Subject: Small six-axis arm for machine tending

We equip moulding shops, presses and lathes with handling cells. For these we need a small six-axis industrial arm that takes a part out of the machine, turns it over and sets it down. We expect to sell 1,500 a year.

It must handle 5 kg, gripper included, at a reach of 990 mm from the base's turning axis to the tool face. The load's centre may lie 100 mm in front of that face and 50 mm to one side. The base should swing at least 150° each way. To keep pace with the machines we want 200°/s from the first three joints, 300°/s from the fourth and 500°/s from the last two, repeating within ±0.1 mm. Two fitters set it up with a light hoist, so keep it under 65 kg.

There is coolant splash and dust: IP54. After three months switched off it must still know its position. If any joint overruns at full speed, the shop should get going again with cheap spares, not a new arm section.

Our stand has four M12 threads, 260 mm front to back by 212 mm across, centred 25 mm behind the turning axis. Two 8 mm pins, 6 mm proud, stand 212 mm apart across that axis. Our grippers fix with ten M4 screws and two 4 mm dowels on a 44 mm square: one hole at each corner and two, 12 mm apart, in the middle of each side. Our 220 V cabinet connects through two 42-pole plugs, and air comes in a 4 mm hose. The gripper needs air, 24 V, two outputs and four inputs, brought out on the arm.

We can pay about €6,000 for the arm without cabinet. The builder is a machinery works with its own machine shop. It has €300,000 for all tooling, and eight fitters on one shift.

## Design

**What the load asks of each joint**

The worst pose is the arm stretched level with the load's centre 100 mm beyond the tool face. I allow 6 kg for the upper arm, 7 for the elbow, 5 for the forearm and 3 for the wrist, motors included. About the shoulder (J2) these give 12, 29, 32 and 24 N m. The load adds 5 × 9.81 × 1.026 = 50, so J2 holds about 147 N m. The elbow joint (J3) holds about 58 N m by the same sum. With the hand bent across the forearm, the load hangs 228 mm from the J4 and J5 axes. That is 11 N m, or 12 with the wrist's own weight. J6 sees only the 50 mm side offset, 2.5 N m.

J1 lifts nothing but swings about 13 kg m² when stretched, and its rotor and the reducer's input count for about 6 more. Reaching 237°/s (4.1 rad/s) in 0.3 s takes 19 × 4.1 / 0.3 = 260 N m.

**Where the 990 mm goes**

J2 sits 65 mm ahead of the turning axis and 405 mm above the foot. The upper arm is 400 mm. The forearm's roll axis runs 118 mm above J3, which leaves room for a motor and wiring behind it. The wrist centre is 386 mm out and the tool face 122 mm beyond that. Stretched, 65 + 400 + √(386² + 118²) + 122 = 990.6 mm, with J5 bent 17°.

The upper arm could be a fork gripping the elbow from both sides, or a single beam on one side. A fork needs a second bearing at each end and two faces machined in line. The beam's mid-plane lies 117 mm from the forearm's, so 20 kg beyond it twists it by 20 × 9.81 × 0.117 = 23 N m, or about 35 with the hand turned outward. That is little for a ribbed section 114 mm wide and 52 mm deep, and the reducers' crossed roller bearings take the moment. The beam wins, and it leaves the joint screws open to a driver.

**Six motors and what lies between**

Repeatability rules out ordinary planetary gears with their play. I buy strain-wave units that bring their own output bearing: size 32 at J1 and J2, 25 at J3, 17 in the wrist. Ratios follow from speed. J2 at 267°/s and 101:1 turns its motor at 4,500 rpm; J5 at 600°/s and 51:1 needs 5,100 rpm, the highest of the six.

| Joint | Motor | Needed, N m | Rated / peak, N m |
|---|---|---|---|
| J1 | 750 W | 260 in bursts | 135 / 263 |
| J2 | 750 W | 147 | 178 / 433 |
| J3 | 400 W | 58 | 77 / 178 |
| J4 | 150 W | 12 | 16 / 56 |
| J5 | 150 W | 12 | 18 / 44 |
| J6 | 100 W | 2.5 | 12 / 36 |

At J2, J3 and J6 the motor lies on the axis, which saves a belt and its tensioning. A keyed C45 adapter on the shaft runs in a lip seal and carries the wave generator. At J1 and J4 the centre must stay free for cables, so the motor stands beside the axis and a toothed belt drives a hollow unit. J5 has a belt for another reason: a motor 105 mm long on its axis would stick out beside the fork.

I could put the J5 and J6 motors back in the elbow and run concentric shafts and bevel gears to the hand. That would take about 5 N m off J3's 58, and cost gears, backlash and hours of shimming. The motors stay in the forearm and the wrist.

**Castings for this budget**

Six bodies carry the load: base, turret, upper arm, elbow, forearm and wrist. In iron, even 15 kg of aluminium castings would become about 40 kg and break the 65 kg limit. Welded sheet would spend the fitters' hours. Pressure die casting needs dear tools, and four of these bodies are hollow with rooms wider than their openings, which need sand cores that high pressure would wreck. So they are gravity die castings in A356, with walls mostly 6 to 8 mm, draft on the drawn faces and 1.5 mm of stock on most seats. Turret and upper arm are shaped so that they need no core.

The base closes underneath with a 14 mm steel plate that carries the stand's hole pattern. One pin hole is round and the other a slot, so a small error in the pins' distance does no harm. Covers are moulded in PC-ABS, because their shapes repeat 1,500 times a year. Brackets and motor plates are laser-cut steel. Adapters, pulleys and the tool flange are turned.

**A stop that is meant to bend**

Stretched, the arm has about 10 kg m² about J2. At 4.66 rad/s that is ½ × 10 × 4.66² = 110 J, or about 160 J with the motor's rotor, and rather more with the load held far out and the arm falling. Rubber alone can't take it, and a rigid stop would pass the blow into a casting. At J1, J2 and J3 each bumper therefore sits on a pin of soft S235 with a 14 mm waist. Its full plastic moment is 14³/6 × 235 = 107 N m; with the lug bearing about 20 mm above the root, it gives way at a little over 5 kN. I expect the force to stay under 17 kN as it bends. One M4 frees it.

J3 has two of these pins. The stretched forearm with its load has about 3 kg m² and brings ½ × 3 × 6.46² = 63 J, or about 95 J with the rotor and the load's fall. That bends a pin by about 31°. The lug, 23 mm above the root, then moves on by 23 × tan 31° = 14 mm, which is 9° at 88 mm radius, and the rubber gives another 3°. With J4 turned across, the fork's cover can touch the shoulder from 81° down, so a bumper met at 80° would let the fork strike first. It is met at 67° instead, and the controller's limit is 65°. J4 to J6 have no mechanical stop.

**Getting wires through turning joints**

Leads rise through J1, loop in a conduit along the outside of the upper arm, and pass through J4. In both hollow joints they lie loose for about 210 mm, so 180° of turn means 860°/m, close to the 900°/m I allow for the screened pairs. Acetal sleeves keep them off the fast shafts. At J5 the J6 leads coil a turn and a quarter at 29 mm radius, like a clock spring, and close to 23 mm at 120°. Air and an M12 socket for the gripper come out at the elbow's rear cover, and its valve bolts to the elbow's side.

Six encoders draw 0.1 mA each when the supply is off. An 8.5 Ah cell lasts 14,000 h. It sits under its own cover outside the rear panel and is changed with the supply on, so that the encoders keep their count. The arm must not move meanwhile, so its connection sheet asks of the cabinet a switch that can be padlocked, cuts the motors' power and leaves the encoders fed. Without that switch the cell must not be changed.

**Building and reopening it**

The base gets its J1 reducer, motor and belt first, then turret, J2 drive and upper arm. Elbow, forearm and wrist are built aside and added. The wiring is three harnesses that part at plug plates in base and elbow, and two short battery leads. Most covers go on last, the sealed ones with self-adhesive foam gaskets.

To change the J1 motor or belt, the rear panel comes off, and the drive is lowered 10.5 mm out of its belt and drawn out backward. For a new belt, the arm's harness is unplugged in the base as well. The robot stays on its stand.

**Check against the request**

One change due before release is not yet in the model: the stops at J4 and J5.

- 5 kg at the given offset: met; every joint holds it within its rated torque.
- Reach: met, 990.6 mm.
- Base swing: met, 170° each way.
- Speeds: met, at 237, 267, 370, 337, 600 and 588°/s, with motors that run to 5,100 rpm.
- Repeatability ±0.1 mm: to be tested.
- Mass: met, about 53 kg.
- IP54: to be tested. The turret's pocket is open and its cover only a guard, so the J2 motor relies on its own sealed plugs.
- Three months off: met. On one shift, a cell due for change at 18 months has about 4,000 h left, against 2,200.
- Overrun: J1, J2 and J3 to be tested, on their bending pins. J4 and J5 miss it, since only software guards the cables that cross them; none of the arm's cables crosses J6. Before release both need stops with a cheap part that bends and halts them before the cables are strained; a plain stop leaves J4 less than 180° each way. Still to be worked out are where these stops fit, how much they must absorb, and how far the cables bear being turned past the limits.
- Stand, gripper, cabinet and air: met. The base plate has four M12 clearance holes at 260 × 212 mm, centred 25 mm behind the axis, and takes the pins 212 mm apart. The flange has ten M4 threads and two 4 mm dowel holes on the 44 mm square. The panel has two 42-pole plugs and a union for the 4 mm hose, and the gripper's socket has eight poles for 24 V, 0 V, two outputs and four inputs.
- €6,000, tooling and labour: not costed. Gravity dies, three joints without belts and prebuilt harnesses serve them, but before release the bought parts, castings, dies and moulds need quotes, and the fitters' hours must be reckoned for 1,500 arms a year.

One weak spot remains. The J1 belt pulls 100 N at rated motor torque, but at the 433 N m that motor and reducer could give it would pull about 240 N, above the 160 N or so that I would like for a 9 mm belt. The amplifier stands in the cabinet, so the connection sheet also asks that it be set to hold the J1 motor to 1.6 times its rated torque, 160 N in the belt; that leaves 135 + (433 − 135) × 60 / 140 = 263 N m. The belt is still a wear part to inspect. J1's brake acts only through it, and if it snaps the arm swings on to its stop, so the cell's fence must enclose the whole swing. The brakes of J4 and J5 act through belts too, and a snapped one can let the hand swing down with its load: inspect these as well, and prop the hand before anyone reaches under it.

design.py (build123d, millimetres) builds the pieces and their assembly, and ends with product, the parts list, where each made piece names the folder of its shop programs. Its other words: bodies: what moves as one, the first standing still; joins: how the copies of a body hold; joints: a tree, each at 0 in the pose drawn; couples: gears, screws, belts and cables; order: each copy with the way it comes from, and how far; show: about six seconds of the product at work; stands: false if it is held, hung or bolted down; mounted: what a wall, door or bench holds; carries: the load of its use; yearly: how many are made in a year; spec: the ratings, loads, sizes and flows of such a product; drives: what moves each axis; tools: tool points with their payload; unit: two parts of one bought reducer or screw; harnesses: wires and cables with their ends, holds and runs, cut to length. Part 1 of 4:

FILE: design.py
"""Six-axis industrial arm for 5 kg, reach 990, standing at home: upper arm upright, forearm level along +x."""
import math
from dataclasses import dataclass
from functools import cache

from build123d import *


# ---------------------------------------------------------------- axes
J2_X, J2_Z = 65, 405
UPPER_ARM = 400                     # J2 to J3
ELBOW_OFFSET = 118                  # J3 up to the J4 line
FOREARM = 386                       # above J3 to the wrist centre
HAND = 122                          # wrist centre to the flange face
J3_Z = J2_Z + UPPER_ARM
J4_Z = J3_Z + ELBOW_OFFSET
WRIST_X = J2_X + FOREARM

# ---------------------------------------------------------------- shop practice
DRAFT, POCKET_DRAFT = 1.1, 2        # of the castings
STOCK = 1.5                         # on machined faces
FIT, CASE_FIT = 0.02, 0.04          # play of spigots and shafts, and of a reducer's case, off the shaft
PRESS, SOFT_PRESS = 0.02, 0.08      # interference of the bearing and the dowels, and of the acetal sleeves
LEAD = 0.5                          # lead-in chamfers
EDGE_BREAK = 0.3                    # on the cut edges that a hand meets
SEAM = 1                            # gap between two links
GASKET, FOAM, RUBBER = 1, 1.5, 1.2  # a gasket as squeezed; foam and rubber sheet as cut
LIP = 1.1                           # a cover stands on this rim round its gasket
SEAL_W, RIM_STEP = 3, 1.2           # a gasket's width; the cover's wall steps in over the rim, to stand on all of it
COVER_WALL = 2.2
SEAL_LEAD = 25                      # degrees of the cone that leads a shaft into its lip seal
MARK_D, MARK_DEPTH = 2.5, 0.8       # zero marks across the seams of all six joints, milled
PITCH = {3: 0.5, 4: 0.7, 5: 0.8, 6: 1, 8: 1.25, 12: 1, 25: 1.5}
CLEARANCE = {3: 3.4, 4: 4.5, 5: 5.5, 6: 6.6, 8: 9, 12: 13.5}
DRILL_POINT = 140


# ---------------------------------------------------------------- bought drives, to catalogue sizes
@dataclass(frozen=True)
class Servo:
    frame: float
    length: float
    flange: float
    pilot: float
    pilot_h: float
    circle: float
    screw: int
    screws: int
    shaft: float
    shaft_l: float
    key: float
    key_top: float                  # from the axis
    end_screw: int                  # the thread in the shaft's end


@dataclass(frozen=True)
class Reducer:
    case_d: float                   # flexspline flange and outer race
    case_t: float
    case_circle: float
    ring_d: float                   # circular spline and inner race
    length: float
    ring_circle: float
    ring_screws: int
    screw: int
    spline_d: float
    case_seal: tuple                # O-rings: bore, cord
    ring_seal: tuple

    @property
    def dowel(self):
        return 2 * self.screw + 2


@dataclass(frozen=True)
class Adapter:
    servo: Servo
    d: float
    circle: float
    screw: int
    track: float                    # hardened length, for the lip seal
    nose: float                     # small end of the lead-in cone, DIN 3760

    @property
    def length(self):               # flush with the shaft's end
        return self.servo.shaft_l - ADAPTER_GAP

    def cone(self, d):              # from the nose to where the cone has this diameter
        return lean((d - self.nose) / 2, 90 - SEAL_LEAD)


@dataclass(frozen=True)
class Belt:
    pitch: float
    teeth: int
    width: float
    pulley_d: float                 # over the tips of a pulley
    face: float
    groove: float
    groove_depth: float
    tip: float                      # radius of a pulley's tooth tips
    back: float

    @property
    def centres(self):
        return (self.teeth - PULLEY_TEETH) * self.pitch / 2


SERVO_750 = Servo(80, 125, 8, 70, 3, 90, 6, 4, 19, 35, 6, 12, 5)
SERVO_400 = Servo(60, 128, 7, 50, 3, 70, 5, 4, 14, 30, 5, 9, 5)
SERVO_150 = Servo(40, 105, 5, 30, 2.5, 46, 4, 2, 8, 25, 3, 5.2, 3)
SERVO_100 = Servo(40, 95, 5, 30, 2.5, 46, 4, 2, 8, 25, 3, 5.2, 3)
SOCKET_X, SOCKET_BACK = 7.5, 25                 # a servo's two sockets: off centre, from its rear end
SIZE_32 = Reducer(142, 26, 132, 110, 44, 100, 16, 5, 81, (110, 2), (86, 2))
SIZE_25 = Reducer(110, 21, 102, 85, 37, 77, 16, 4, 63, (86, 2), (66, 1.5))
SIZE_17 = Reducer(80, 17, 74, 60, 31, 54, 16, 3, 42, (60, 1.5), (45, 1))
CASE_SCREWS = 12
DOWEL_ANGLE = 45                    # one pin, pressed into each link, clocks it on its circular spline
J1_SHAFT, J1_HOLLOW, J1_SHAFT_OUT = 45, 36, 24
J4_SHAFT, J4_HOLLOW, J4_SHAFT_OUT = 25, 19, 14
J5_LID = 3                          # input cover of the J5 reducer
ADAPTER_GAP = 4                     # servo face to adapter
J2_ADAPTER = Adapter(SERVO_750, 35, 27, 4, 14, 32)
J3_ADAPTER = Adapter(SERVO_400, 30, 22, 3, 12, 27.3)
J6_ADAPTER = Adapter(SERVO_100, 20, 14, 3, 7, 17.7)
J2_SEAL, J3_SEAL, J6_SEAL = (35, 47, 7), (30, 40, 5), (20, 30, 5)       # DIN 3760
SUPPORT_BEARING = (50, 65, 7)       # 6810
BEARING_FLOAT = 0.4                 # end play of its inner ring on the hub
BORE_CAP = (40, 7)                  # closes the way to the wave generator's screws at J2 and J3
GROMMET_HOLE, GROMMET_LIP, GROMMET_L = 30, 3, 8
GROMMET_BORE, GROMMET_D = 13, 38
DOG = (2.5, 2)                      # dog point of ISO 4028 M4: diameter, length
PULLEY_TEETH = 30
J1_BELT = Belt(5, 68, 9, 46.6, 11, 3.1, 2.05, 0.5, 1.7)                 # HTD 5M, ISO 13050
J4_BELT = Belt(3, 69, 8, 27.9, 10, 2, 1.2, 0.3, 1.2)                    # HTD 3M, ISO 13050; its groove of 1.9 is cut 2 wide
J5_BELT = Belt(3, 130, 9, 27.9, 10, 2, 1.2, 0.3, 1.2)
J1_TEETH_Z = 178.5
J1_MOTOR_HUB, J1_INPUT_HUB, J1_RIM = (39, 11), (61, 17.5), (54, 1.5)    # diameter, length
WRIST_HUB, J4_INPUT_HUB, WRIST_RIM = (20, 8), (35, 11), (32, 1)
WRIST_TEETH = 15                    # servo face to the teeth at J4 and J5

# ---------------------------------------------------------------- stops of J1 to J3
BUMPER_D, BUMPER_H, BUMPER_HOLE = 25, 24, 3
POST_D, POST_H = 16, 16               # a stop pin's head, inside its bumper
PIN_FREE, PIN_ROOT = 22, 3                                              # a stop pin: from its foot to the bumper, and the radius over the foot
PIN_WAIST, PIN_FOOT = (14, 16), (24, 24)                                # diameter and length of the part that bends, and of the foot
PIN_SUNK = PIN_FREE + PIN_FOOT[1]
PIN_BOSS = 54                                            # width of the casting round a pin at J1 and J2

# ---------------------------------------------------------------- base, about the foot of J1
PLATE_L, PLATE_W, PLATE_T, PLATE_X = 300, 252, 14, -25
ANCHORS, ANCHOR_OUT = (260, 212), 16                                    # the anchor screws reach so far into the stand
DRUM_R, DRUM_TOP, BASE_WALL = 122, 257, 7.5
BOX_BACK, BOX_W, BOX_TOP, BOX_CHAMFER = -174, 172, 204, 32
FOOT_R, FOOT_TOP, FOOT_CIRCLE = 98, 30, 212                             # inner flange
FOOT_BACK, FOOT_W, FOOT_CORNER = -163, 130, (-150, 74)
DECK_Z, DECK_T, DECK_HOLE = 217, 15, 68
WINDOW, HATCH = (128, 21, 154), (60, 130, 183)                          # the rear opening for the J1 drive, and its top for the pulley: width, from z, to z
J1_DROP = 10.5                                                          # the drive is lowered so far, out of its belt, and drawn out backward
PANEL_W, PANEL_H, PANEL_T, PANEL_Z = 158, 155, 10, 92
PANEL_TAB = (74, 190)                                                   # over the hatch: width, z of its top
PANEL_SEAT = (5, 9.5)                                                   # recess for its gasket: width round the opening, corner radius
BASE_EARTH_Y = 91
FOOT_DOWEL, FOOT_DOWEL_OUT = (8, 20), 6                                 # the rest of the plate's hole and slot takes the stand's pins
FOOT_SLOT = 2                                                           # travel of the far dowel in its slot, in line with the near one
J1_MOTOR_X, J1_MOTOR_Z = -J1_BELT.centres, 157
J1_PLATE, J1_PLATE_OFF, J1_RAIL_Y = (102, 118, 6), -9, 51
J1_RAIL, J1_RAIL_OFF = (104, 10, 4.5), -28                              # length, width, nose radius; the rails end clear of the reducer's well
J1_PLATE_SCREWS = (-52, -28)                                            # behind the motor, where a key reaches through the rear window
TENSION = 3                                                             # travel in the motor plates' slots
STOP_X, J1_LUG, J1_LUG_BLEND = 138, (22, 18), 6                         # the lug's width and height
J1_MARK = 173                                                           # degrees from the front
TYPE_PLATE, TYPE_AT, TYPE_RIVETS = (74, 72, 0.8), (-131, -82.2, 115), (64, 62)
TIE_Z, BASE_TIE, ELBOW_TIE = 100, (90, 59), (49, 5)                      # brackets: reach from the axis, finger off it
TIE_W, TIE_T, TIE_FINGER, TIE_PITCH = 12, 3, 24, 10
TIE_NOTCH = (5, 6)                                                      # diameter, from the finger's tip
BASE_MOUNT_Y, BASE_MOUNT_Z = 78, 120                                    # tie mounts
PLUG_Y, PLUG_Z = 42, 98
HOUSING, HOUSING_SCREWS, HOUSING_WINDOW = (43, 93, 29), (32, 83), (35, 65)      # size 10B bulkhead housing
HOOD = (43, 73, 52)
BOARD, BOARD_Z, BOARD_SCREWS, STANDOFF = (36, 44, 1.6), 130, (28, 36), 8
PACK, PACK_OFF = (26.5, 51, 26.5), 27                                   # an ER26500 (size C) cell in its sleeve, and its place along its cover
BATTERY_COVER, BATTERY_ROOM, BATTERY_SCREWS = (134, 36), (110, 27.6), 125
BATTERY_Z, BATTERY_HOLE, BATTERY_HOLE_AT = 33, 8, (-48, 4)
PACK_PAD, PACK_LIFT = (14, 44, 3), 2                                    # foam under the battery, and as squeezed
AIR_Z = 99
PLUG_WINDOWS = {"Micro-Fit": (3, 1.5, 7.5), "Mini-Fit": (4.2, 1.8, 10.2)}       # panel cut-outs of Micro-Fit 3.0 and Mini-Fit Jr.: pitch, length over the pitches, height
# The plate where the arm's harness parts from the base's: its outline, its air union, and each plug pair's place, kind and pins a row
BASE_PLUG_PLATE, BASE_AIR = [(44, -56), (90, -56), (90, 56), (70, 76), (44, 76), (44, 16), (67, 16), (67, -16), (44, -16)], (56, 64)
BASE_PLUGS = {"lower power": ((67, -28), "Mini-Fit", 6), "upper power": ((67, -46), "Micro-Fit", 11),
              "lower encoder": ((67, 28), "Micro-Fit", 10), "upper encoder": ((67, 46), "Micro-Fit", 12)}

# ---------------------------------------------------------------- turret, about the foot of J1
DISC_R, DISC_Z, DISC_TOP = 123, DRUM_TOP + SEAM, 279
DISC_SEAT, DISC_HOLE = 277, 70
CABLE_CAP = (110.6, 5)              # the black disc under the sixteen screws
SHOULDER_R, SHOULDER_RIM = 82, 11
ARM_Y = 90                          # inner face of the upper arm
LEG_W, LEG_WALL = 64, 10
FRONT_FOOT, REAR_FOOT = (86, 83), (-120, -98)                           # at the open side, at the back wall
TOE_OUT, TOE_H = 16, 42
SPIGOT = 2
J2_CASE_Y, J2_MOTOR_Y = ARM_Y + SPIGOT - SIZE_32.length, 34
TURRET_GLAND = (-36, LEG_W - 1, 304)
TURRET_MOUNT, TURRET_EARTH = (-31, -54), (22, -46)                      # tie mount of the J2 leads and earth screw, from J2
LUG_R, LUG_ANGLES = 104, (-17, 179)
SOCKET_RELIEF, SOCKET_RELIEF_Z = (38, 48, 2.5), 310                     # in the back wall, for the torque wrench on the J1 screws
J2_COVER_W, J2_COVER_H, J2_COVER_L, J2_COVER_CUT, J2_CHANNEL = 90, 95, 108, 61, (45, 59)
SLEEVE_CIRCLE, SLEEVE_FLANGE = 56, (66, 6)

# ---------------------------------------------------------------- upper arm, about J2
ARM_W, ARM_BACK, ARM_HUB_R, ARM_TOP_R = 114, 143, 80, 58
ARM_WALL, RIB = 7, 7
STARS, CROSS_RIB, LOW_RIB, HIGH_RIB = (150, 278), 211, 121, 304         # rib nodes, and where ribs meet the walls
ARM_TAPERS = ((365, 460, 101), (70, -82, 116))                          # from z, to z, down to y
J2_RECESS, J3_RECESS = (122, 106), (92, 103)                            # diameter, y of the floor
J2_STOP_R, J3_STOP_R, J3_STOP_ANGLES = 100, 88, (-71, -109)              # bumpers about their joints: front, rear
HUB_COVER, HUB_COVER_CROWN, HUB_COVER_SCREWS = (142, 3), (122, 7), 133   # diameter and height of rim and crown
SADDLES_Z, SADDLE_SCREWS, SADDLE_W, SADDLE_T = (STARS[0], CROSS_RIB), 38, 16, 3
CONDUIT_D, SADDLE_GRIP = 21.8, 0.3
ARM_EARTH = (-42, ARM_BACK - 1.2, 186)

# ---------------------------------------------------------------- elbow, about J3
ELBOW_R, ELBOW_FACE = 62, 28
J3_LUG_R, J3_LUG_Y, J3_LUG_ANGLES = 92, 64, (4, 146)                  # the stop faces, beside the upper arm
ELBOW_FRONT, ELBOW_BACK, ELBOW_NEAR, ELBOW_FAR, ELBOW_H = 61.5, -72, -90, 72, 116
ELBOW_W, ELBOW_MID = ELBOW_FAR - ELBOW_NEAR, (ELBOW_FAR + ELBOW_NEAR) / 2
ELBOW_WALL, ELBOW_CORNER, ELBOW_BLEND = 6, 14, 26
ROOT_R, COLLAR_X = 54, 70
J3_COVER_Y, J3_COVER_R, J3_COVER_END = 38, 53, -92
J3_COVER_W, J3_COVER_UP, J3_COVER_DOWN = 70, 46.5, 37.5
SLOT_LIP_T, SLOT_LIP_Z = 3.5, 48.5                                      # the rounded lip under which the J3 leads pass
J3_CASE_Y, J3_MOTOR_Y = ARM_Y + SPIGOT - SIZE_25.length, 43
J4_WALL_X, J4_RING_X, J4_MOTOR_X = 52, 60, 20
WRIST_PLATE, WRIST_PLATE_SCREWS = (42, 74, 5), 62
ELBOW_TIE_X = -30
ELBOW_TIE_BOSS = (14, 40, 6)                                            # width, height, radius; a driver passes under it to the J4 unit's top screws
ELBOW_GLAND = (-44, ELBOW_FAR - 2.5, ELBOW_OFFSET)
TOOL_PORTS, PORT_HOLE = ((46, -36), (18, -36)), 12.2                    # air and signals, in the rear cover beside the valve's place
PLUG_PLATE, PLUG_PLATE_AT = (56, 30, 1.5), (21, 34)
WRIST_PLUGS = {"wrist power": ((30, 41), "Micro-Fit", 6), "wrist encoder": ((30, 27), "Micro-Fit", 8)}      # the pairs in that plate
ELBOW_EARTH, ELBOW_EARTH_PITCH = (-58, 24, ELBOW_OFFSET - 43), 16       # an earth screw for each of the two harnesses
SIDE_HOLES = ((19, 13), (19, -13), (-36, 8), (-36, -8))
REAR_COVER_H = 17

# ---------------------------------------------------------------- forearm and wrist, about the wrist centre
ROOT_X = COLLAR_X + SEAM - FOREARM
J4_CASE_X = J4_RING_X + SIZE_17.length - FOREARM
FORK_X, FORK_R, FORK_Y, CHEEK_Y, THROAT_X = -215, 46, 75, 46.3, -82
FORK_END = 3.5                      # the cheeks' round ends lie so far ahead of J5: a land for the gasket between bore and screw
FORK_WALL, FORK_FLOOR, CHEEK_SEAT, CHEEK_HOLE = 7, 54, 52, 66
ROOT_WALL = 12
J5_MOTOR_X, J5_MOTOR_Y = -J5_BELT.centres, -60.5
MOUNT_X, MOUNT_Y = -138, FORK_FLOOR - 1.2
COIL_MOUNT, FORK_EARTH_Z = (-56, FORK_FLOOR + 3, 27), -20
SIDE_COVER_H = 15
SIDE_SCREWS = ((FORK_X + 5, 41), (FORK_X + 5, -41), (-80, 42.5), (-80, -42.5), (FORK_END + 43, 0))
BARREL_R, BARREL_Y, NOSE_R, NOSE_X, WRIST_BACK, NOSE_BLEND = 45.5, 45, 45, 101, -34, 4
WRIST_ROOM, WRIST_DOOR = 32, 46                                         # half the cavity, height of its rear opening
J5_RING_Y = SIZE_17.length - SIZE_17.case_t - CHEEK_SEAT
FLANGE_T, TOOL_SQUARE, TOOL_PAIR = 9, 44, 12
J6_RING_X, J6_MOTOR_X = HAND - FLANGE_T - SIZE_17.length, 72
J6_SPIGOT = 8                       # it centres the reducer before the adapter reaches the seal's lip
CAP, CAP_SCREWS, WRIST_EARTH_Y = (88, 56, 8), (71, 45), -35
HUB_T, HUB_BORE = 5, 36
J5_SLEEVE_SEAT, J5_SLEEVE_Y, J5_SLEEVE_L = 63, 34, 51
J5_SLEEVE_FLANGE, J5_SLEEVE_SLOT = 3.5, (3, 3)                          # its flange, and the slot for its pin: width, travel
COIL_R, COIL_WRAP, COIL_END = 29, 450, (21, 80.5)                       # the J6 leads round that sleeve at home: radius, degrees, radius and y of their tie


# ================================================================ planes and machined features
def level(z, x=0, y=0, way=1):
    return Plane((x, y, z), (1, 0, 0), (0, 0, way))


def side(y, x=0, z=0, way=-1):
    return Plane((x, y, z), (1, 0, 0), (0, way, 0))


def across(x, y=0, z=0, way=1):
    return Plane((x, y, z), (0, way, 0), (way, 0, 0))


def polar(r, angle):
    return r * math.cos(math.radians(angle)), r * math.sin(math.radians(angle))


def circle_of(d, count, start=0):
    return [polar(d / 2, start + 360 * k / count) for k in range(count)]


def corners(w, h):
    return [(a * w / 2, b * h / 2) for a, b in ((1, 1), (-1, 1), (-1, -1), (1, -1))]


def lean(length, angle=DRAFT):
    return length * math.tan(math.radians(angle))


def case_points(r):
    return circle_of(r.case_circle, CASE_SCREWS, 180 / CASE_SCREWS)


def ring_points(r):
    return circle_of(r.ring_circle, r.ring_screws, 180 / r.ring_screws)


def dowel_point(r):
    return polar(r.ring_circle / 2, DOWEL_ANGLE)


def servo_points(s):
    return circle_of(s.circle, s.screws, 45)


def outline(plane, points, radius=0):
    """A polygon on a plane, with rounded corners."""
    area = sum(a[0] * b[1] - a[1] * b[0] for a, b in zip(points, [*points[1:], points[0]]))
    with BuildSketch(plane) as sketch:
        Polygon(*(points if area > 0 else points[::-1]), align=None)
        if radius:
            fillet(sketch.vertices(), radius)
    return sketch.sketch


def pad(plane, w, h, radius=0, at=((0, 0),)):
    with BuildSketch(plane) as sketch:
        with Locations(*at):
            RectangleRounded(w, h, radius) if radius else Rectangle(w, h)
    return sketch.sketch


def discs(plane, d, at=((0, 0),)):
    with BuildSketch(plane) as sketch:
        with Locations(*at):
            Circle(d / 2)
    return sketch.sketch


def hexagon(plane, flats):
    with BuildSketch(plane) as sketch:
        RegularPolygon(flats / 2, 6, major_radius=False)
    return sketch.sketch


def turned(profile, plane=Plane.XY, mode=Mode.ADD, radius=0):
    """Revolves (radius, height) points about the plane's normal."""
    section = outline(Plane(plane.origin, plane.x_dir, -plane.y_dir), profile, radius)
    return revolve(section, Axis(plane.origin, plane.z_dir), mode=mode)


def rounded(sketch, amount, radius, taper=0, ends=(-1,)):
    """An extrusion with the edge of its far end (-1), its near end (0) or both rounded."""
    with BuildPart() as block:
        extrude(sketch, amount, taper=taper)
        way = Axis((0, 0, 0), sketch.faces()[0].normal_at())
        caps = block.faces().filter_by(way).group_by(way)
        fillet([edge for end in ends for edge in caps[end].edges()], radius)
    return block.part


def tube(d, bore, z0, z1, plane=Plane.XY, mode=Mode.ADD):
    return turned([(bore / 2, z0), (d / 2, z0), (d / 2, z1), (bore / 2, z1)], plane, mode)


@dataclass
class Holes:
    """Drilled, tapped or reamed from a face; the plane's normal points out of it."""
    plane: Plane
    points: list
    d: float
    depth: float
    tapped: bool = False
    blind: bool = False
    counterbore: tuple = None
    reamed: bool = False

    @property
    def drill_d(self):
        return round(self.d - PITCH[self.d] + 0.01, 1) if self.tapped else round(self.d - 0.2, 1) if self.reamed else self.d

    @property
    def drill_depth(self):
        return self.depth + self.blind * (2.5 * PITCH[self.d] if self.tapped else 1 if self.reamed else 0)

    def places(self, lift=0):
        return [self.plane.location * Pos(u, v, lift) for u, v in self.points]

    def cutters(self):
        r, core = self.d / 2, self.drill_d / 2
        mouth = [(r, 1)]
        if self.counterbore:
            wide, deep = self.counterbore
            mouth = [(wide / 2, 1), (wide / 2, -deep), (r, -deep)]
        run_out = [(core, -self.depth), (core, -self.drill_depth)] if self.drill_depth > self.depth else []
        tip = self.drill_depth + self.blind * lean(core, 90 - DRILL_POINT / 2)
        with BuildPart() as cutter:
            turned([(0, 1), *mouth, (r, -self.depth), *run_out, (0, -tip)])
        return [cutter.part.moved(place) for place in self.places()]


@dataclass
class Bore:
    """A round seat, sunk from its mouth at the plane."""
    plane: Plane
    d: float
    depth: float
    lead: float = 0

    def cutters(self):
        r = self.d / 2
        mouth = [(r + self.lead, 0), (r, -self.lead)] if self.lead else [(r, 0)]
        with BuildPart() as cutter:
            turned([(0, 0), *mouth, (r, -self.depth), (0, -self.depth)], self.plane)
        return [cutter.part]


@dataclass
class Land:
    """A flat, milled down to the plane."""
    plane: Plane
    w: float
    h: float
    stock: float = 3
    radius: float = 0

    def cutters(self):
        with BuildPart() as cutter:
            extrude(pad(self.plane, self.w, self.h, self.radius), self.stock)
        return [cutter.part]


@dataclass
class Slot:
    """For a dowel, milled down from the plane; it lies along the plane's y."""
    plane: Plane
    w: float
    travel: float
    depth: float

    def cutters(self):
        with BuildPart() as cutter:
            with BuildSketch(self.plane):
                SlotCenterToCenter(self.travel, self.w, rotation=90)
            extrude(amount=-self.depth)
        return [cutter.part]


@dataclass
class Groove:
    """A zero mark, milled into a face from the plane's origin along its x."""
    plane: Plane
    length: float

    def cutters(self):
        with BuildPart() as cutter:
            with BuildSketch(self.plane), Locations((self.length / 2, 0)):
                SlotCenterToCenter(self.length, MARK_D)
            extrude(amount=MARK_DEPTH, both=True)
        return [cutter.part]


def machine(features):
    for feature in features.values():
        add(feature.cutters(), mode=Mode.SUBTRACT)


def bolt_holes(plane, points, screw, depth, counterbore=None):
    return Holes(plane, points, CLEARANCE[screw], depth, counterbore=counterbore)


def dowel_hole(plane, r, through=None):
    """In the face that meets a circular spline. The pin is pressed in while the casting is bare, so that no press force passes a bearing."""
    u, v = dowel_point(r)
    return Holes(plane, [(-u, v) if plane.z_dir.X else (u, -v)], r.screw - PRESS, through or r.dowel / 2, blind=not through, reamed=True)


def tapped(plane, points, screw, depth, blind=True):
    return Holes(plane, points, screw, depth, tapped=True, blind=blind)


def pin_seat(plane):
    """For the foot of a stop pin whose bumper stands on the plane."""
    return Bore(plane.offset(-PIN_FREE), *PIN_FOOT, LEAD)


def earth_threads(plane, points=((0, 0),)):
    """In a face that is masked from paint."""
    return tapped(plane, points, 4, 6.5)


# ================================================================ base
FOOT_POINTS = [*(polar(FOOT_CIRCLE / 2, a) for a in (-120, -72, -24, 24, 72, 120)), FOOT_CORNER, (FOOT_CORNER[0], -FOOT_CORNER[1])]
PANEL_POINTS = [(u, v) for u in (-74, 74) for v in (-60, 0, 60)]
FOOT_DOWELS = circle_of(FOOT_CIRCLE, 2, 90)
J1_PLATE_POINTS = [(x, way * J1_RAIL_Y) for x in J1_PLATE_SCREWS for way in (1, -1)]

PLATE_CUTS = {
    "anchor holes": bolt_holes(level(0, PLATE_X, way=-1), corners(*ANCHORS), 12, PLATE_T),
    "base screws": bolt_holes(level(0, way=-1), FOOT_POINTS, 8, PLATE_T, (15, 8.5)),
    "dowel hole": Holes(level(0, *FOOT_DOWELS[1], -1), [(0, 0)], FOOT_DOWEL[0] + FIT, PLATE_T, reamed=True),
    "dowel slot": Slot(level(0, *FOOT_DOWELS[0], -1), FOOT_DOWEL[0] + CASE_FIT, FOOT_SLOT, PLATE_T),
}


def make_base_plate():
    with BuildPart() as plate:
        extrude(pad(level(0, PLATE_X), PLATE_L, PLATE_W, 6), PLATE_T)
        machine(PLATE_CUTS)
    return plate.part


def tie_points(reach):
    return [(reach - TIE_W / 2 - k * TIE_PITCH, 0) for k in range(2)]


def rear_oblong(size, grow=0):
    """A part of the rear opening: width, height, and its middle above the panel's."""
    w, low, high = size
    return w + 2 * grow, high - low + 2 * grow, (low + high) / 2 - PANEL_Z


def rear_opening(plane, grow=0, radius=8):
    with BuildSketch(plane) as opening:
        for w, h, v in (rear_oblong(size, grow) for size in (WINDOW, HATCH)):
            with Locations((0, v)):
                RectangleRounded(w, h, radius)
    return opening.sketch


def gasket_seat(size):
    w, h, v = rear_oblong(size, PANEL_SEAT[0])
    return Land(across(BOX_BACK + GASKET, 0, PANEL_Z + v, -1), w, h, GASKET, PANEL_SEAT[1])


J1_BUMPER = level(DRUM_TOP, -STOP_X)
BASE_CUTS = {
    "foot": Land(level(PLATE_T, PLATE_X, way=-1), PLATE_L + 12, PLATE_W),
    "foot threads": tapped(level(PLATE_T, way=-1), FOOT_POINTS, 8, FOOT_TOP - PLATE_T + 1, blind=False),
    "dowel holes": Holes(level(PLATE_T, way=-1), FOOT_DOWELS, FOOT_DOWEL[0] - PRESS, FOOT_TOP - PLATE_T + 1, reamed=True),
    "earth threads": tapped(level(BASE_MOUNT_Z, way=-1), circle_of(2 * BASE_EARTH_Y, 2, 90), 4, 8, blind=False),
    "motor rails": Land(level(J1_MOTOR_Z + J1_PLATE[2], J1_MOTOR_X + J1_PLATE_OFF, way=-1), J1_PLATE[0] + 2 * TENSION, J1_PLATE[1] + 2, radius=5.5),
    "motor plate threads": tapped(level(J1_MOTOR_Z + J1_PLATE[2], J1_MOTOR_X, way=-1), J1_PLATE_POINTS, 4, 15),
    "bracket seat": Land(level(TIE_Z, BASE_TIE[0] - 14, way=-1), 34, 28, radius=5.5),
    "bracket threads": tapped(level(TIE_Z, way=-1), tie_points(BASE_TIE[0]), 4, 11, blind=False),
    "mount threads": tapped(level(BASE_MOUNT_Z, way=-1), circle_of(2 * BASE_MOUNT_Y, 2, 90), 3, 8, blind=False),
    "top": Land(level(DRUM_TOP), 2 * DRUM_R, 2 * DRUM_R),
    "well": Bore(level(DRUM_TOP), SIZE_32.case_d + 2, DRUM_TOP - DECK_Z - 6, LEAD),
    "reducer seat": Bore(level(DECK_Z + 6), SIZE_32.case_d, 6, LEAD),
    "reducer threads": tapped(level(DECK_Z), case_points(SIZE_32), 5, 10.2),
    "pin seat": pin_seat(J1_BUMPER),
    "pin screw thread": tapped(across(-STOP_X - PIN_FOOT[0] / 2 - 10, 0, DRUM_TOP - PIN_FREE - PIN_FOOT[1] / 2, -1), [(0, 0)], 4, 11, blind=False),
    "zero mark": Bore(level(DRUM_TOP, *polar(DRUM_R - lean(DRUM_TOP - PLATE_T), J1_MARK)), MARK_D, 7),
    "panel face": Land(across(BOX_BACK, 0, BOX_TOP / 2, -1), BOX_W + 4, BOX_TOP - PLATE_T, 5),
    "panel threads": tapped(across(BOX_BACK, 0, PANEL_Z, -1), PANEL_POINTS, 4, 8),
    "window gasket seat": gasket_seat(WINDOW),
    "hatch gasket seat": gasket_seat(HATCH),
    "type plate seat": Land(side(TYPE_AT[1], TYPE_AT[0], TYPE_AT[2]), TYPE_PLATE[0] + 3, TYPE_PLATE[1] + 3, 3.5, 5.5),
    "rivet holes": Holes(side(TYPE_AT[1], TYPE_AT[0], TYPE_AT[2]), corners(*TYPE_RIVETS), 2.5, 3.5, blind=True),
}


def box_slope(inset):
    """What lies above the slanted rear edge of the base's box."""
    x, z = BOX_BACK + inset * math.sqrt(2), BOX_TOP - BOX_CHAMFER
    return outline(side(0), [(x - 10, z - 10), (x + BOX_CHAMFER + 5, BOX_TOP + 5), (x - 10, BOX_TOP + 5)])


@cache
def base_skin():
    foot, top = level(PLATE_T - STOCK), DRUM_TOP + STOCK
    back = BOX_BACK - 4.4
    with BuildPart() as skin:
        extrude(pad(foot, -back, BOX_W, 7, [(back / 2, 0)]), BOX_TOP - foot.origin.Z, taper=DRAFT)
        extrude(box_slope(0), BOX_W, both=True, mode=Mode.SUBTRACT)
        fillet([e for e in skin.edges() if e.bounding_box().min.Z > BOX_TOP - BOX_CHAMFER - 5], 3)
        extrude(discs(foot, 2 * DRUM_R), top - foot.origin.Z, taper=DRAFT)
        fillet([e for e in skin.edges(Select.NEW) if e.center().Z > FOOT_TOP], 2.5)
        extrude(pad(foot, -back, PANEL_TAB[0] + 14, 7, [(back / 2, 0)]), PANEL_TAB[1] + 1 - foot.origin.Z, taper=DRAFT)        # dormer round the hatch
        extrude(pad(level(BOX_TOP - 20), 60, PIN_BOSS, 20, [(7 - STOP_X, 0)]), DRUM_TOP - PIN_FREE - BOX_TOP + 20, taper=DRAFT)  # boss of the J1 stop pin
    return skin.part


@cache
def base_core():
    """The room in the base, with prints through foot, top and rear window."""
    inner, well, low = DRUM_R - BASE_WALL, SIZE_32.case_d / 2, DECK_Z - DECK_T
    back, roof, rail = BOX_BACK + 6, DRUM_TOP - BASE_WALL, J1_MOTOR_Z + J1_PLATE[2] - STOCK
    with BuildPart() as core:
        add(rounded(pad(level(FOOT_TOP), -back, BOX_W - 2 * BASE_WALL, 6.5, [(back / 2, 0)]), BOX_TOP - BASE_WALL - FOOT_TOP, 3, DRAFT, (0, -1)))
        extrude(box_slope(BASE_WALL), BOX_W, both=True, mode=Mode.SUBTRACT)
        turned([(0, -15), (FOOT_R, -15), (FOOT_R, FOOT_TOP), (inner, FOOT_TOP), (inner - 4.3, roof), (well + 9, roof), (well + 8, low),
                (DECK_HOLE / 2, low), (DECK_HOLE / 2, DECK_Z + STOCK), (well - STOCK, DECK_Z + STOCK), (well, DRUM_TOP + 25), (0, DRUM_TOP + 25)], radius=3)
        extrude(pad(level(-15), -FOOT_BACK, FOOT_W, 8, [(FOOT_BACK / 2, 0)]), FOOT_TOP + 20)
        extrude(rear_opening(across(BOX_BACK + 25, 0, PANEL_Z, -1)), 55)
        for way in (1, -1):     # a rail for the motor plate, and a rib behind the panel's screws
            extrude(pad(level(rail, J1_MOTOR_X + J1_RAIL_OFF, way * J1_RAIL_Y), *J1_RAIL), low + 5 - rail, mode=Mode.SUBTRACT)
            extrude(pad(level(FOOT_TOP, BOX_BACK, way * BOX_W / 2), 26, 36, 4), rail - FOOT_TOP + 25, mode=Mode.SUBTRACT)
        extrude(pad(level(TIE_Z - STOCK), 54, 14, 6, [(BASE_TIE[0] + 2, 0)]), 11, mode=Mode.SUBTRACT)
        extrude(pad(level(BASE_MOUNT_Z), 20, 50, 6, circle_of(2 * BASE_MOUNT_Y + 34, 2, 90)), 8, mode=Mode.SUBTRACT)
    return core.part


def make_base():
    with BuildPart() as base:
        add(base_skin())
        add(base_core(), mode=Mode.SUBTRACT)
        machine(BASE_CUTS)
    return base.part


# ================================================================ turret
J2_COVER_POINTS = [polar(SHOULDER_R - 5.5, 22.5 + 45 * k) for k in range(4)]
J1_FACE_Z = DECK_Z + SIZE_32.length


def shoulder(y, way=-1):
    return side(y, J2_X, J2_Z, way)


TURRET_CUTS = {     # the seats
    "underside": Land(level(DISC_Z, 8, way=-1), 2 * DISC_R + 20, 2 * DISC_R + 4, 5),
    "J1 spigot seat": Bore(level(DISC_Z, way=-1), SIZE_32.ring_d, J1_FACE_Z - DISC_Z, LEAD),
    "cable hole": Bore(level(J1_FACE_Z, way=-1), DISC_HOLE, DISC_TOP + 3 - J1_FACE_Z),
    "cap seat": Bore(level(DISC_SEAT + 10), CABLE_CAP[0] + 0.4, 10),
    "J1 screw holes": bolt_holes(level(J1_FACE_Z, way=-1), ring_points(SIZE_32), 5, DISC_SEAT - J1_FACE_Z),
    "dowel hole": dowel_hole(level(J1_FACE_Z, way=-1), SIZE_32),
    "shoulder face": Land(shoulder(ARM_Y - SEAM, 1), 2 * LUG_R + 4, 2 * SHOULDER_R + 4),
    "well": Bore(shoulder(ARM_Y - SEAM, 1), SIZE_32.case_d + 2, ARM_Y - SEAM - J2_CASE_Y - 6, LEAD),
    "reducer seat": Bore(shoulder(J2_CASE_Y + 6, 1), SIZE_32.case_d, 6, LEAD),
    "seal seat": Bore(shoulder(J2_CASE_Y, 1), J2_SEAL[1], J2_SEAL[2], LEAD),
    "adapter hole": Bore(shoulder(J2_CASE_Y - J2_SEAL[2], 1), J2_SEAL[1] - 5, 9),
    "reducer threads": tapped(shoulder(J2_CASE_Y, 1), case_points(SIZE_32), 5, 10.5),
    "gland face": Bore(side(LEG_W + 1, TURRET_GLAND[0], TURRET_GLAND[2], 1), 37, 2),
    "gland thread": tapped(side(TURRET_GLAND[1], TURRET_GLAND[0], TURRET_GLAND[2], 1), [(0, 0)], 25, LEG_WALL, blind=False),
    "J1 zero mark": Bore(level(DISC_Z, *polar(DISC_R, J1_MARK), -1), MARK_D, 7),
    "J2 zero mark": Bore(side(ARM_Y - SEAM, J2_X + SHOULDER_R - 1.5, J2_Z, 1), MARK_D, 6),
    "motor face": Bore(shoulder(J2_MOTOR_Y - 2), 112, 2),
    "motor pilot": Bore(shoulder(J2_MOTOR_Y), SERVO_750.pilot, SERVO_750.pilot_h + 0.5, LEAD),
    "motor threads": tapped(shoulder(J2_MOTOR_Y), servo_points(SERVO_750), 6, 9.5),
    "mount thread": tapped(shoulder(J2_MOTOR_Y - STOCK), [TURRET_MOUNT], 3, 8),
    "earth thread": earth_threads(shoulder(J2_MOTOR_Y), [TURRET_EARTH]),
    "cover threads": tapped(shoulder(0), J2_COVER_POINTS, 4, 10),
}


def tangent(foot, r, way):
    """Where a line from a foot touches a circle about J2."""
    dx, dz = foot[0] - J2_X, foot[1] - J2_Z
    x, z = polar(r, math.degrees(math.atan2(dz, dx) + way * math.acos(r / math.hypot(dx, dz))))
    return J2_X + x, J2_Z + z


def legs(y, rear, front, z, r, arch=False):
    """The side view of the turret's two legs, up to the shoulder ring or round over it."""
    a, b = tangent((front, z), r, 1), tangent((rear, z), r, -1)
    with BuildSketch(side(y)) as sketch:
        with BuildLine():
            Polyline(b, (rear, z), (front, z), a)
            ThreePointArc(a, (J2_X, J2_Z + r), b) if arch else Line(a, b)
        make_face()
        if arch:
            fillet(sketch.vertices().sort_by(Axis.Y)[:2], 5)
    return sketch.sketch


def lug(y, angle, way):
    """A stop on the shoulder ring: its radial face meets the upper arm's bumper."""
    return outline(shoulder(y), [polar(SHOULDER_R - 6, angle), polar(LUG_R, angle), polar(LUG_R, angle + 5 * way), polar(SHOULDER_R - 6, angle + 32 * way)], 2)


@cache
def turret_skin():
    out, low, root = DISC_R + 20, DISC_Z - 4, DISC_TOP - 6
    fall = lean(out)
    with BuildPart() as skin:
        # the disc thins from the parting toward both sides
        slabs = [outline(across(0), [(0, low), (way * out, low + fall), (way * out, DISC_TOP - fall), (0, DISC_TOP)]) for way in (1, -1)]
        extrude(slabs[0], out, both=True)
        with BuildPart() as upright:
            loft([legs(y, rear, front, root, SHOULDER_R - lean(y) - 0.4) for y, rear, front in zip((0, LEG_W), REAR_FOOT, FRONT_FOOT)], ruled=True)
            fillet(upright.faces().sort_by(Axis.Y)[-1].edges().sort_by(Axis.Z)[1:3], 5)
        fillet([e for e in skin.edges(Select.NEW) if e.center().Y > 1], 3.5)
        extrude(slabs[1], out, both=True)
        turned([(DISC_R, low - 1), (2 * out, low - 1), (2 * out, DISC_TOP + 1), (DISC_R - 3.5, DISC_TOP + 1), (DISC_R, DISC_TOP - 4)], Plane.XY.rotated((0, 0, 90)), Mode.SUBTRACT)
        with BuildPart():       # the J1 stop lug, blended into the disc
            extrude(pad(side(0), 24, J1_LUG[1], 2, [(STOP_X - 10, DISC_Z - STOCK + J1_LUG[1] / 2)]), J1_LUG[0], both=True, taper=POCKET_DRAFT)
            with BuildSketch(level(low)) as plan:
                Circle(DISC_R - 0.1)
                Rectangle(out, J1_LUG[0], align=(Align.MIN, Align.CENTER))
                fillet([v for v in plan.vertices() if 0 < v.X < DISC_R], J1_LUG_BLEND)
            extrude(amount=DISC_TOP - low, mode=Mode.INTERSECT)
        extrude(discs(shoulder(0, 1), 2 * SHOULDER_R), ARM_Y - SEAM + STOCK, taper=DRAFT)
        for start, angle, way in zip((LEG_W, 0), LUG_ANGLES, (-1, 1)):
            extrude(-lug(start, angle, way).face(), ARM_Y - SEAM + STOCK - start, taper=DRAFT)
        for foot, way, w in ((FRONT_FOOT[0], 1, 7), (REAR_FOOT[0], -1, 10)):      # each leg ends in a toe on the disc
            x, z = tangent((foot, root), SHOULDER_R - 0.4, way)
            slant = Vector(x - foot, 0, z - root) * TOE_H / (z - root)
            heel = Vector(foot - way * 0.5, 0, root)
            with BuildPart():
                extrude(Face(Wire.make_polygon([heel, heel + slant, heel - Vector(way * 1.5, TOE_OUT)])), w, dir=(-way, 0, 0))
                split(bisect_by=Plane(heel - Vector(way * (w - 0.2), 0), z_dir=slant.cross(Vector(way * 0.05, -1, 0)) * way))
    return skin.part


@cache
def turret_hood():
    """The open pocket between the legs, round the J2 motor."""
    depth, inner = LEG_W - LEG_WALL, SHOULDER_R - SHOULDER_RIM
    rear = REAR_FOOT[0] + (REAR_FOOT[1] - REAR_FOOT[0]) * depth / LEG_W
    with BuildPart() as hood:
        loft([legs(0, REAR_FOOT[0] + 16, FRONT_FOOT[0] - 8.5, DISC_TOP, inner, arch=True),
              legs(depth, rear + 16, FRONT_FOOT[0] - 10, DISC_TOP + 1.5, inner - 1.5, arch=True)], ruled=True)
        fillet(hood.faces().sort_by(Axis.Y)[-1].edges(), 2)
        turned([(0, 0), (SHOULDER_R - 2, 0), (SHOULDER_R - 1, depth / 2), (0, depth / 2)], shoulder(J2_MOTOR_Y - STOCK, 1), Mode.SUBTRACT)
        webs = outline(shoulder(J2_MOTOR_Y - STOCK), [polar(LUG_R, a) for a in (-60, 0, 120, 180)])       # from the ring to the legs
        extrude(-webs.face(), depth / 2, taper=-POCKET_DRAFT, mode=Mode.SUBTRACT)
        extrude(pad(side(depth, 0, SOCKET_RELIEF_Z, 1), *SOCKET_RELIEF[:2], 6), SOCKET_RELIEF[2], taper=20)
    return hood.part


def cast_well(mouth, d, depth):
    """A bore as cast: drafted, with stock on wall and floor."""
    r = d / 2 - STOCK
    with BuildPart() as well:
        extrude(discs(Plane(mouth.origin + mouth.z_dir * 2 * STOCK, mouth.x_dir, -mouth.z_dir), 2 * r), depth + STOCK, taper=POCKET_DRAFT)
        fillet(well.edges().filter_by(GeomType.CIRCLE).sort_by(Axis(mouth.origin, mouth.z_dir))[0], 3)
    return well.part


def turret_well():
    return cast_well(shoulder(ARM_Y - SEAM, 1), SIZE_32.case_d + 2, ARM_Y - SEAM - J2_CASE_Y)


def make_turret():
    with BuildPart() as turret:
        add(turret_skin())
        add([turret_hood(), turret_well()], mode=Mode.SUBTRACT)
        machine(TURRET_CUTS)
    return turret.part


# ================================================================ upper arm
ARM_FACE = ARM_Y + 1                # the ribs' tops, just behind the machined hubs
ARM_SEAT = ARM_Y + SPIGOT
J2_BUMPER = side(ARM_Y, 0, J2_STOP_R)
J3_BUMPERS = {name: (x, UPPER_ARM + z) for name, (x, z) in zip(("front", "rear"), (polar(J3_STOP_R, a) for a in J3_STOP_ANGLES))}
HUB_SLOPE = (ARM_BACK - ARM_TAPERS[1][2]) / (ARM_TAPERS[1][0] - ARM_TAPERS[1][1])
HUB_SLANT = Plane((0, ARM_BACK - HUB_SLOPE * ARM_TAPERS[1][0], 0), (1, 0, 0), (0, 1, -HUB_SLOPE))
HUB_COVER_POINTS = circle_of(HUB_COVER_SCREWS, 4, 45)

ARM_CUTS = {        # the seats
    "shoulder hub": Land(side(ARM_Y, 0, 18), 2 * ARM_HUB_R, 2 * ARM_HUB_R + 38),
    "elbow hub": Land(side(ARM_Y, 0, UPPER_ARM - 20), 2 * ARM_TOP_R, 2 * ARM_TOP_R + 42),
    "J2 spigot seat": Bore(side(ARM_Y), SIZE_32.ring_d, SPIGOT, LEAD),
    "J2 relief": Bore(side(ARM_SEAT), 60, 2),
    "J2 screw holes": bolt_holes(side(ARM_SEAT), ring_points(SIZE_32), 5, J2_RECESS[1] - ARM_SEAT + STOCK),
    "J3 spigot seat": Bore(side(ARM_Y, 0, UPPER_ARM), SIZE_25.ring_d, SPIGOT, LEAD),
    "J3 relief": Bore(side(ARM_SEAT, 0, UPPER_ARM), 50, 2),
    "J3 screw holes": bolt_holes(side(ARM_SEAT, 0, UPPER_ARM), ring_points(SIZE_25), 4, J3_RECESS[1] - ARM_SEAT + STOCK),
    "J2 dowel hole": dowel_hole(side(ARM_SEAT), SIZE_32),
    "J3 dowel hole": dowel_hole(side(ARM_SEAT, 0, UPPER_ARM), SIZE_25),
    **{f"{name} J3 pin seat": pin_seat(side(ARM_Y, *at)) for name, at in J3_BUMPERS.items()},       # in the floors of the two shallow pockets
    "J3 pin screw holes": bolt_holes(side(ARM_BACK, way=1), [(x, -z) for x, z in J3_BUMPERS.values()], 4, ARM_BACK - ARM_Y - PIN_SUNK),
    "pin room": Bore(J2_BUMPER, BUMPER_D + 3, PIN_FREE),        # through the spine; the pin bends into the pocket on either side
    "pin seat": pin_seat(J2_BUMPER),
    "pin screw hole": bolt_holes(side(ARM_BACK, 0, J2_STOP_R, 1), [(0, 0)], 4, ARM_BACK - ARM_Y - PIN_SUNK),
    "earth seat": Land(side(ARM_EARTH[1], ARM_EARTH[0] + 7, ARM_EARTH[2], 1), 26, 12, 2, 5.5),
    "earth thread": earth_threads(side(ARM_EARTH[1], ARM_EARTH[0], ARM_EARTH[2], 1)),
    "J2 zero mark": Bore(side(ARM_Y, ARM_HUB_R), MARK_D, 7),
    "J3 zero mark": Bore(side(ARM_Y, -ARM_TOP_R, UPPER_ARM), MARK_D, 7),
    "J2 recess": Bore(side(ARM_BACK, way=1), J2_RECESS[0], ARM_BACK - J2_RECESS[1]),
    "J3 recess": Bore(side(ARM_BACK, 0, UPPER_ARM, 1), J3_RECESS[0], ARM_BACK - J3_RECESS[1]),
    "J2 cap seat": Bore(side(J2_RECESS[1], way=1), *BORE_CAP, LEAD),
    "J2 driver hole": Bore(side(J2_RECESS[1] - BORE_CAP[1], way=1), BORE_CAP[0] - 4, 6),
    "J3 cap seat": Bore(side(J3_RECESS[1], 0, UPPER_ARM, 1), *BORE_CAP, LEAD),
    "J3 driver hole": Bore(side(J3_RECESS[1] - BORE_CAP[1], 0, UPPER_ARM, 1), BORE_CAP[0] - 4, 3),
    "saddle threads": tapped(side(ARM_BACK, way=1), [(way * SADDLE_SCREWS / 2, -z) for z in SADDLES_Z for way in (1, -1)], 4, 9),
    "cover threads": tapped(HUB_SLANT, HUB_COVER_POINTS, 3, 7),
}

@cache
def arm_skin():
    with BuildPart() as skin:
        with BuildSketch(side(ARM_FACE)) as plan:
            Circle(ARM_HUB_R)
            Rectangle(ARM_W, UPPER_ARM, align=(Align.CENTER, Align.MIN))
            with Locations((0, UPPER_ARM)):
                Circle(ARM_TOP_R)
            fillet([v for v in plan.vertices() if abs(abs(v.X) - ARM_W / 2) < 0.01], 90)
        extrude(-plan.sketch.face(), ARM_BACK - ARM_FACE, taper=POCKET_DRAFT)
        for start, end, y in ARM_TAPERS:
            extrude(outline(across(0), [(ARM_BACK, start), (y, end), (ARM_BACK + 5, end), (ARM_BACK + 5, start)]), ARM_W, both=True, mode=Mode.SUBTRACT)
        fillet([e for e in skin.edges() if e.bounding_box().min.Y > ARM_FACE + 5 and (e.geom_type != GeomType.LINE or e.bounding_box().size.Z > 1)], 4)
        for z, r in ((0, ARM_HUB_R - 2), (UPPER_ARM, ARM_TOP_R - 2)):
            extrude(discs(side(ARM_FACE, 0, z), 2 * r), 1 + STOCK, taper=10)
    return skin.part


@cache
def arm_pockets():
    """Twelve pockets between a spine, a cross rib and two stars of ribs. The upper two are shallow: the J3 stop pins stand in their floors and bend in them."""
    half = ARM_W / 2 - ARM_WALL
    ribs = [((0, 0), (0, UPPER_ARM)), ((0, CROSS_RIB), (half + 4, CROSS_RIB)),
            ((0, STARS[0]), (half + 4, LOW_RIB)), ((0, STARS[0]), (half + 4, CROSS_RIB - 2)),
            ((0, STARS[1]), (half + 4, CROSS_RIB + 2)), ((0, STARS[1]), (half + 4, HIGH_RIB))]
    with BuildSketch(side(ARM_FACE)) as cells:
        Rectangle(2 * half, UPPER_ARM, align=(Align.CENTER, Align.MIN))
        Circle(ARM_HUB_R, mode=Mode.SUBTRACT)
        with Locations((0, UPPER_ARM)):
            Circle(ARM_TOP_R, mode=Mode.SUBTRACT)
        for a, b in ribs + [(a, (-b[0], b[1])) for a, b in ribs[1:]]:
            SlotCenterPoint(((a[0] + b[0]) / 2, (a[1] + b[1]) / 2), b, RIB, mode=Mode.SUBTRACT)
    with BuildPart() as pockets:
        for cell in cells.sketch.faces():
            depth = ARM_Y + PIN_FREE - ARM_FACE if cell.center().Z > HIGH_RIB else ARM_BACK - ARM_FACE - 13
            mouth = Face(cell.outer_wire().offset_2d(-3.5).offset_2d(3.5))
            add(rounded(mouth if mouth.normal_at().Y > 0 else -mouth, depth, 1.8, POCKET_DRAFT))
        boss = pad(side(ARM_BACK, 0, J2_STOP_R - 20), PIN_BOSS, PIN_BOSS + 40, 25)      # the J2 stop pin's, low in the pockets
        add(rounded(boss, ARM_BACK - ARM_Y - PIN_FREE, 1.8, POCKET_DRAFT), mode=Mode.SUBTRACT)
    return pockets.part


def arm_wells():
    return [cast_well(b.plane, b.d, b.depth) for b in (ARM_CUTS["J2 recess"], ARM_CUTS["J3 recess"])]


def make_upper_arm():
    with BuildPart() as arm:
        add(arm_skin())
        add([arm_pockets(), *arm_wells()], mode=Mode.SUBTRACT)
        machine(ARM_CUTS)
    return arm.part


# ================================================================ elbow housing
REAR_POINTS = corners(ELBOW_W - 20, ELBOW_H - 20)
J3_COVER_WAYS = (0, 30, 150, 180, 270)      # the upper two, under the box, press the gasket over the cable slot
J3_COVER_POINTS = [polar(J3_COVER_R - 5, a) for a in J3_COVER_WAYS]
WRIST_PLATE_POINTS = [(0, WRIST_PLATE_SCREWS / 2), (0, -WRIST_PLATE_SCREWS / 2)]
J4_PLATE_X = J4_MOTOR_X + WRIST_PLATE[2]


def roll(x, way=1, y=0):
    return across(x, y, ELBOW_OFFSET, way)


def port(at, lift=0):
    return side(at[1] + lift, at[0], at[2], 1)


ELBOW_CUTS = {      # the seats
    "ring face": Land(side(ARM_Y - SEAM, way=1), 2 * J3_LUG_R, 2 * ELBOW_R + 10),
    "well": Bore(side(ARM_Y - SEAM, way=1), SIZE_25.case_d + 2, ARM_Y - SEAM - J3_CASE_Y - 6, LEAD),
    "J3 reducer seat": Bore(side(J3_CASE_Y + 6, way=1), SIZE_25.case_d, 6, LEAD),
    "seal seat": Bore(side(J3_CASE_Y, way=1), *J3_SEAL[1:], LEAD),
    "adapter hole": Bore(side(J3_CASE_Y - J3_SEAL[2], way=1), J3_SEAL[1] - 5, 9),
    "J3 reducer threads": tapped(side(J3_CASE_Y, way=1), case_points(SIZE_25), 4, 11),
    "gland face": Bore(port(ELBOW_GLAND, 3), 37, 3),
    "gland thread": tapped(port(ELBOW_GLAND), [(0, 0)], 25, 10, blind=False),
    "J3 zero mark": Groove(side(ARM_Y - SEAM, -ELBOW_R - 2, way=1), 10),
    "motor face": Bore(side(J3_MOTOR_Y - 2), 83, 2),
    "motor pilot": Bore(side(J3_MOTOR_Y), SERVO_400.pilot, SERVO_400.pilot_h + 0.5, LEAD),
    "motor threads": tapped(side(J3_MOTOR_Y), servo_points(SERVO_400), 5, 8.2),
    "cover threads": tapped(side(J3_COVER_Y), J3_COVER_POINTS, 3, 8),
    "valve threads": tapped(side(ELBOW_NEAR, 0, ELBOW_OFFSET), SIDE_HOLES, 5, ELBOW_WALL + 1, blind=False),
    "collar face": Land(roll(COLLAR_X), 2 * ROOT_R + 4, 2 * ROOT_R + 4),
    "collar recess": Bore(roll(COLLAR_X), 94, COLLAR_X - J4_RING_X - 3),
    "J4 spigot seat": Bore(roll(J4_RING_X + 3), SIZE_17.ring_d, 3, LEAD),
    "pulley hole": Bore(roll(J4_RING_X), 40, 11),
    "J4 screw holes": bolt_holes(roll(J4_RING_X), ring_points(SIZE_17), 3, 10),
    "dowel hole": dowel_hole(roll(J4_RING_X), SIZE_17),
    "J4 zero mark": Bore(roll(COLLAR_X, 1, -ROOT_R), MARK_D, 6),
    "rear face": Land(roll(ELBOW_BACK, -1, ELBOW_MID), ELBOW_W + 4, ELBOW_H + 4),
    "screw seat": Bore(roll(J4_WALL_X - 2, -1), 66, 2),
    "motor plate seat": Land(roll(J4_PLATE_X, -1, 2 - J4_BELT.centres), WRIST_PLATE[0] + 8, WRIST_PLATE[1] + 8, radius=9.5),
    "motor plate threads": tapped(roll(J4_PLATE_X, -1, -J4_BELT.centres), WRIST_PLATE_POINTS, 4, 9),
    "bracket seat": Land(across(ELBOW_TIE_X, 0, ELBOW_OFFSET + ELBOW_TIE[0] - 15, -1), 28, 32, radius=5.5),
    "bracket threads": tapped(roll(ELBOW_TIE_X, -1), [p[::-1] for p in tie_points(ELBOW_TIE[0])], 4, 11, blind=False),
    "earth seat": Land(across(*ELBOW_EARTH, -1), ELBOW_EARTH_PITCH + 26, 13, radius=5.5),
    "earth threads": earth_threads(across(*ELBOW_EARTH, -1), circle_of(ELBOW_EARTH_PITCH, 2, 180)),
    "rear threads": tapped(roll(ELBOW_BACK, -1, ELBOW_MID), REAR_POINTS, 4, 9),
}


def j3_cover_rim(plane, play):
    """Round below."""
    r = J3_COVER_R + play
    with BuildSketch(plane) as rim:
        Circle(r)
        Rectangle(2 * r, r + 0.2, align=(Align.CENTER, Align.MIN))
        fillet([v for v in rim.vertices() if v.Y > r - 0.1 and abs(v.X) > 1], 42 + play)
    return rim.sketch


@cache
def elbow_skin():
    low, high = ELBOW_OFFSET - ELBOW_H / 2, ELBOW_OFFSET + ELBOW_H / 2
    ring_w = ARM_Y + STOCK - ELBOW_FACE
    with BuildPart() as skin:
        extrude(discs(side(0, way=1), 2 * ELBOW_R), 2 * ARM_Y)
        extrude(pad(across(0, ELBOW_FACE + ring_w / 2), ring_w, 3 * ELBOW_R), 2 * ELBOW_R, both=True, taper=DRAFT, mode=Mode.INTERSECT)
        with BuildPart():       # a bar over the ring, whose radial ends meet the upper arm's two bumpers
            front, rear = J3_LUG_ANGLES
            bar = [polar(ELBOW_R - 4, front), polar(J3_LUG_R, front), polar(J3_LUG_R, front + 9), (0, ELBOW_R + 3), polar(J3_LUG_R, rear - 8), polar(J3_LUG_R, rear), polar(ELBOW_R - 4, rear)]
            wide = ARM_Y + STOCK - J3_LUG_Y
            extrude(outline(side(2 * ARM_Y), bar, 1.5), 2 * ARM_Y)
            extrude(pad(across(0, J3_LUG_Y + wide / 2), wide, 3 * ELBOW_R), 2 * ELBOW_R, both=True, taper=DRAFT, mode=Mode.INTERSECT)
        with BuildSketch(across(0)) as section:         # the box and the neck under it
            Polygon((ELBOW_FACE, 0), (ELBOW_FAR, 0), (ELBOW_FAR, high), (ELBOW_NEAR, high), (ELBOW_NEAR, low), (ELBOW_FACE, low), align=None)
            fillet([v for v in section.vertices() if v.Y > 1 and v.X != ELBOW_FACE], ELBOW_CORNER)
            fillet([v for v in section.vertices() if v.Y > 1 and v.X == ELBOW_FACE], ELBOW_BLEND)
        with BuildPart() as box:
            extrude(section.sketch, ELBOW_FRONT, both=True, taper=DRAFT)
            fillet([e for e in box.faces().sort_by(Axis.X)[-1].edges() if e.center().Z > 5], 4)
        extrude(pad(roll(0, -1, ELBOW_MID), ELBOW_W, ELBOW_H, ELBOW_CORNER), STOCK - ELBOW_BACK, taper=DRAFT)
        extrude(discs(roll(ELBOW_FRONT - 2), 2 * ROOT_R + 0.6), COLLAR_X + STOCK - ELBOW_FRONT + 2, taper=POCKET_DRAFT)
    return skin.part


@cache
def elbow_core():
    """The room in the box, the two wells of J3 and the cable slot between them, with their prints."""
    w, h = ELBOW_W - 2 * ELBOW_WALL, ELBOW_H - 2 * ELBOW_WALL
    well, seal, front = SIZE_25.case_d / 2 - STOCK, J3_SEAL[1] / 2 - 4.5, J4_WALL_X - STOCK
    with BuildPart() as core:
        with BuildSketch(roll(0, 1, ELBOW_MID)) as section:
            Rectangle(w, h)
            with Locations(*corners(w, h)):
                Rectangle(20, 20, mode=Mode.SUBTRACT)
            fillet(section.vertices(), 4)
        add(rounded(section.sketch, front, 1.6, DRAFT))
        extrude(-section.sketch.face(), 25 - ELBOW_BACK, taper=DRAFT)
        bosses = [(-12, v) for _, v in WRIST_PLATE_POINTS]
        extrude(pad(roll(J4_PLATE_X - STOCK, 1, -J4_BELT.centres), 36, 10, 4.5, bosses), front, mode=Mode.SUBTRACT)
        extrude(pad(roll(ELBOW_TIE_X - STOCK), *ELBOW_TIE_BOSS, [(0, ELBOW_TIE[0])]), 11, mode=Mode.SUBTRACT)
        extrude(discs(port(ELBOW_GLAND, -9), 42), 9, mode=Mode.SUBTRACT)
        extrude(pad(across(*ELBOW_EARTH).offset(-STOCK), ELBOW_EARTH_PITCH + 14, 24, 5, [(0, -6)]), 13, mode=Mode.SUBTRACT)
        turned([(0, front - 5), (17, front - 5), (17, J4_RING_X + 3 + STOCK), (45, J4_RING_X + 3 + STOCK), (45, COLLAR_X + 20), (0, COLLAR_X + 20)], roll(0))
        turned([(0, J3_COVER_Y), (42, J3_COVER_Y), (42, J3_MOTOR_Y - STOCK), (seal, J3_MOTOR_Y - STOCK),
                (seal, J3_CASE_Y + STOCK), (well, J3_CASE_Y + STOCK), (well, ARM_Y + 25), (0, ARM_Y + 25)], side(0, way=1))
        add(rounded(j3_cover_rim(side(J3_COVER_Y), 1.7), 42, 1.6, ends=(0,)))
        slot = [(-3, 35), (9, 35), (13, 44), (13, 72), (SLOT_LIP_T, 72), (SLOT_LIP_T, SLOT_LIP_Z), (-3, SLOT_LIP_Z)]      # it passes behind the gasket of the motor's cover
        extrude(outline(across(0, J3_COVER_Y), slot, 2), 8.5, both=True)
    return core.part


def make_elbow_housing():
    with BuildPart() as elbow:
        add(elbow_skin())
        add(elbow_core(), mode=Mode.SUBTRACT)
        machine(ELBOW_CUTS)
    return elbow.part


# ================================================================ forearm
FORK_L, FORK_MID = FORK_END + FORK_R - FORK_X, (FORK_END + FORK_R + FORK_X) / 2
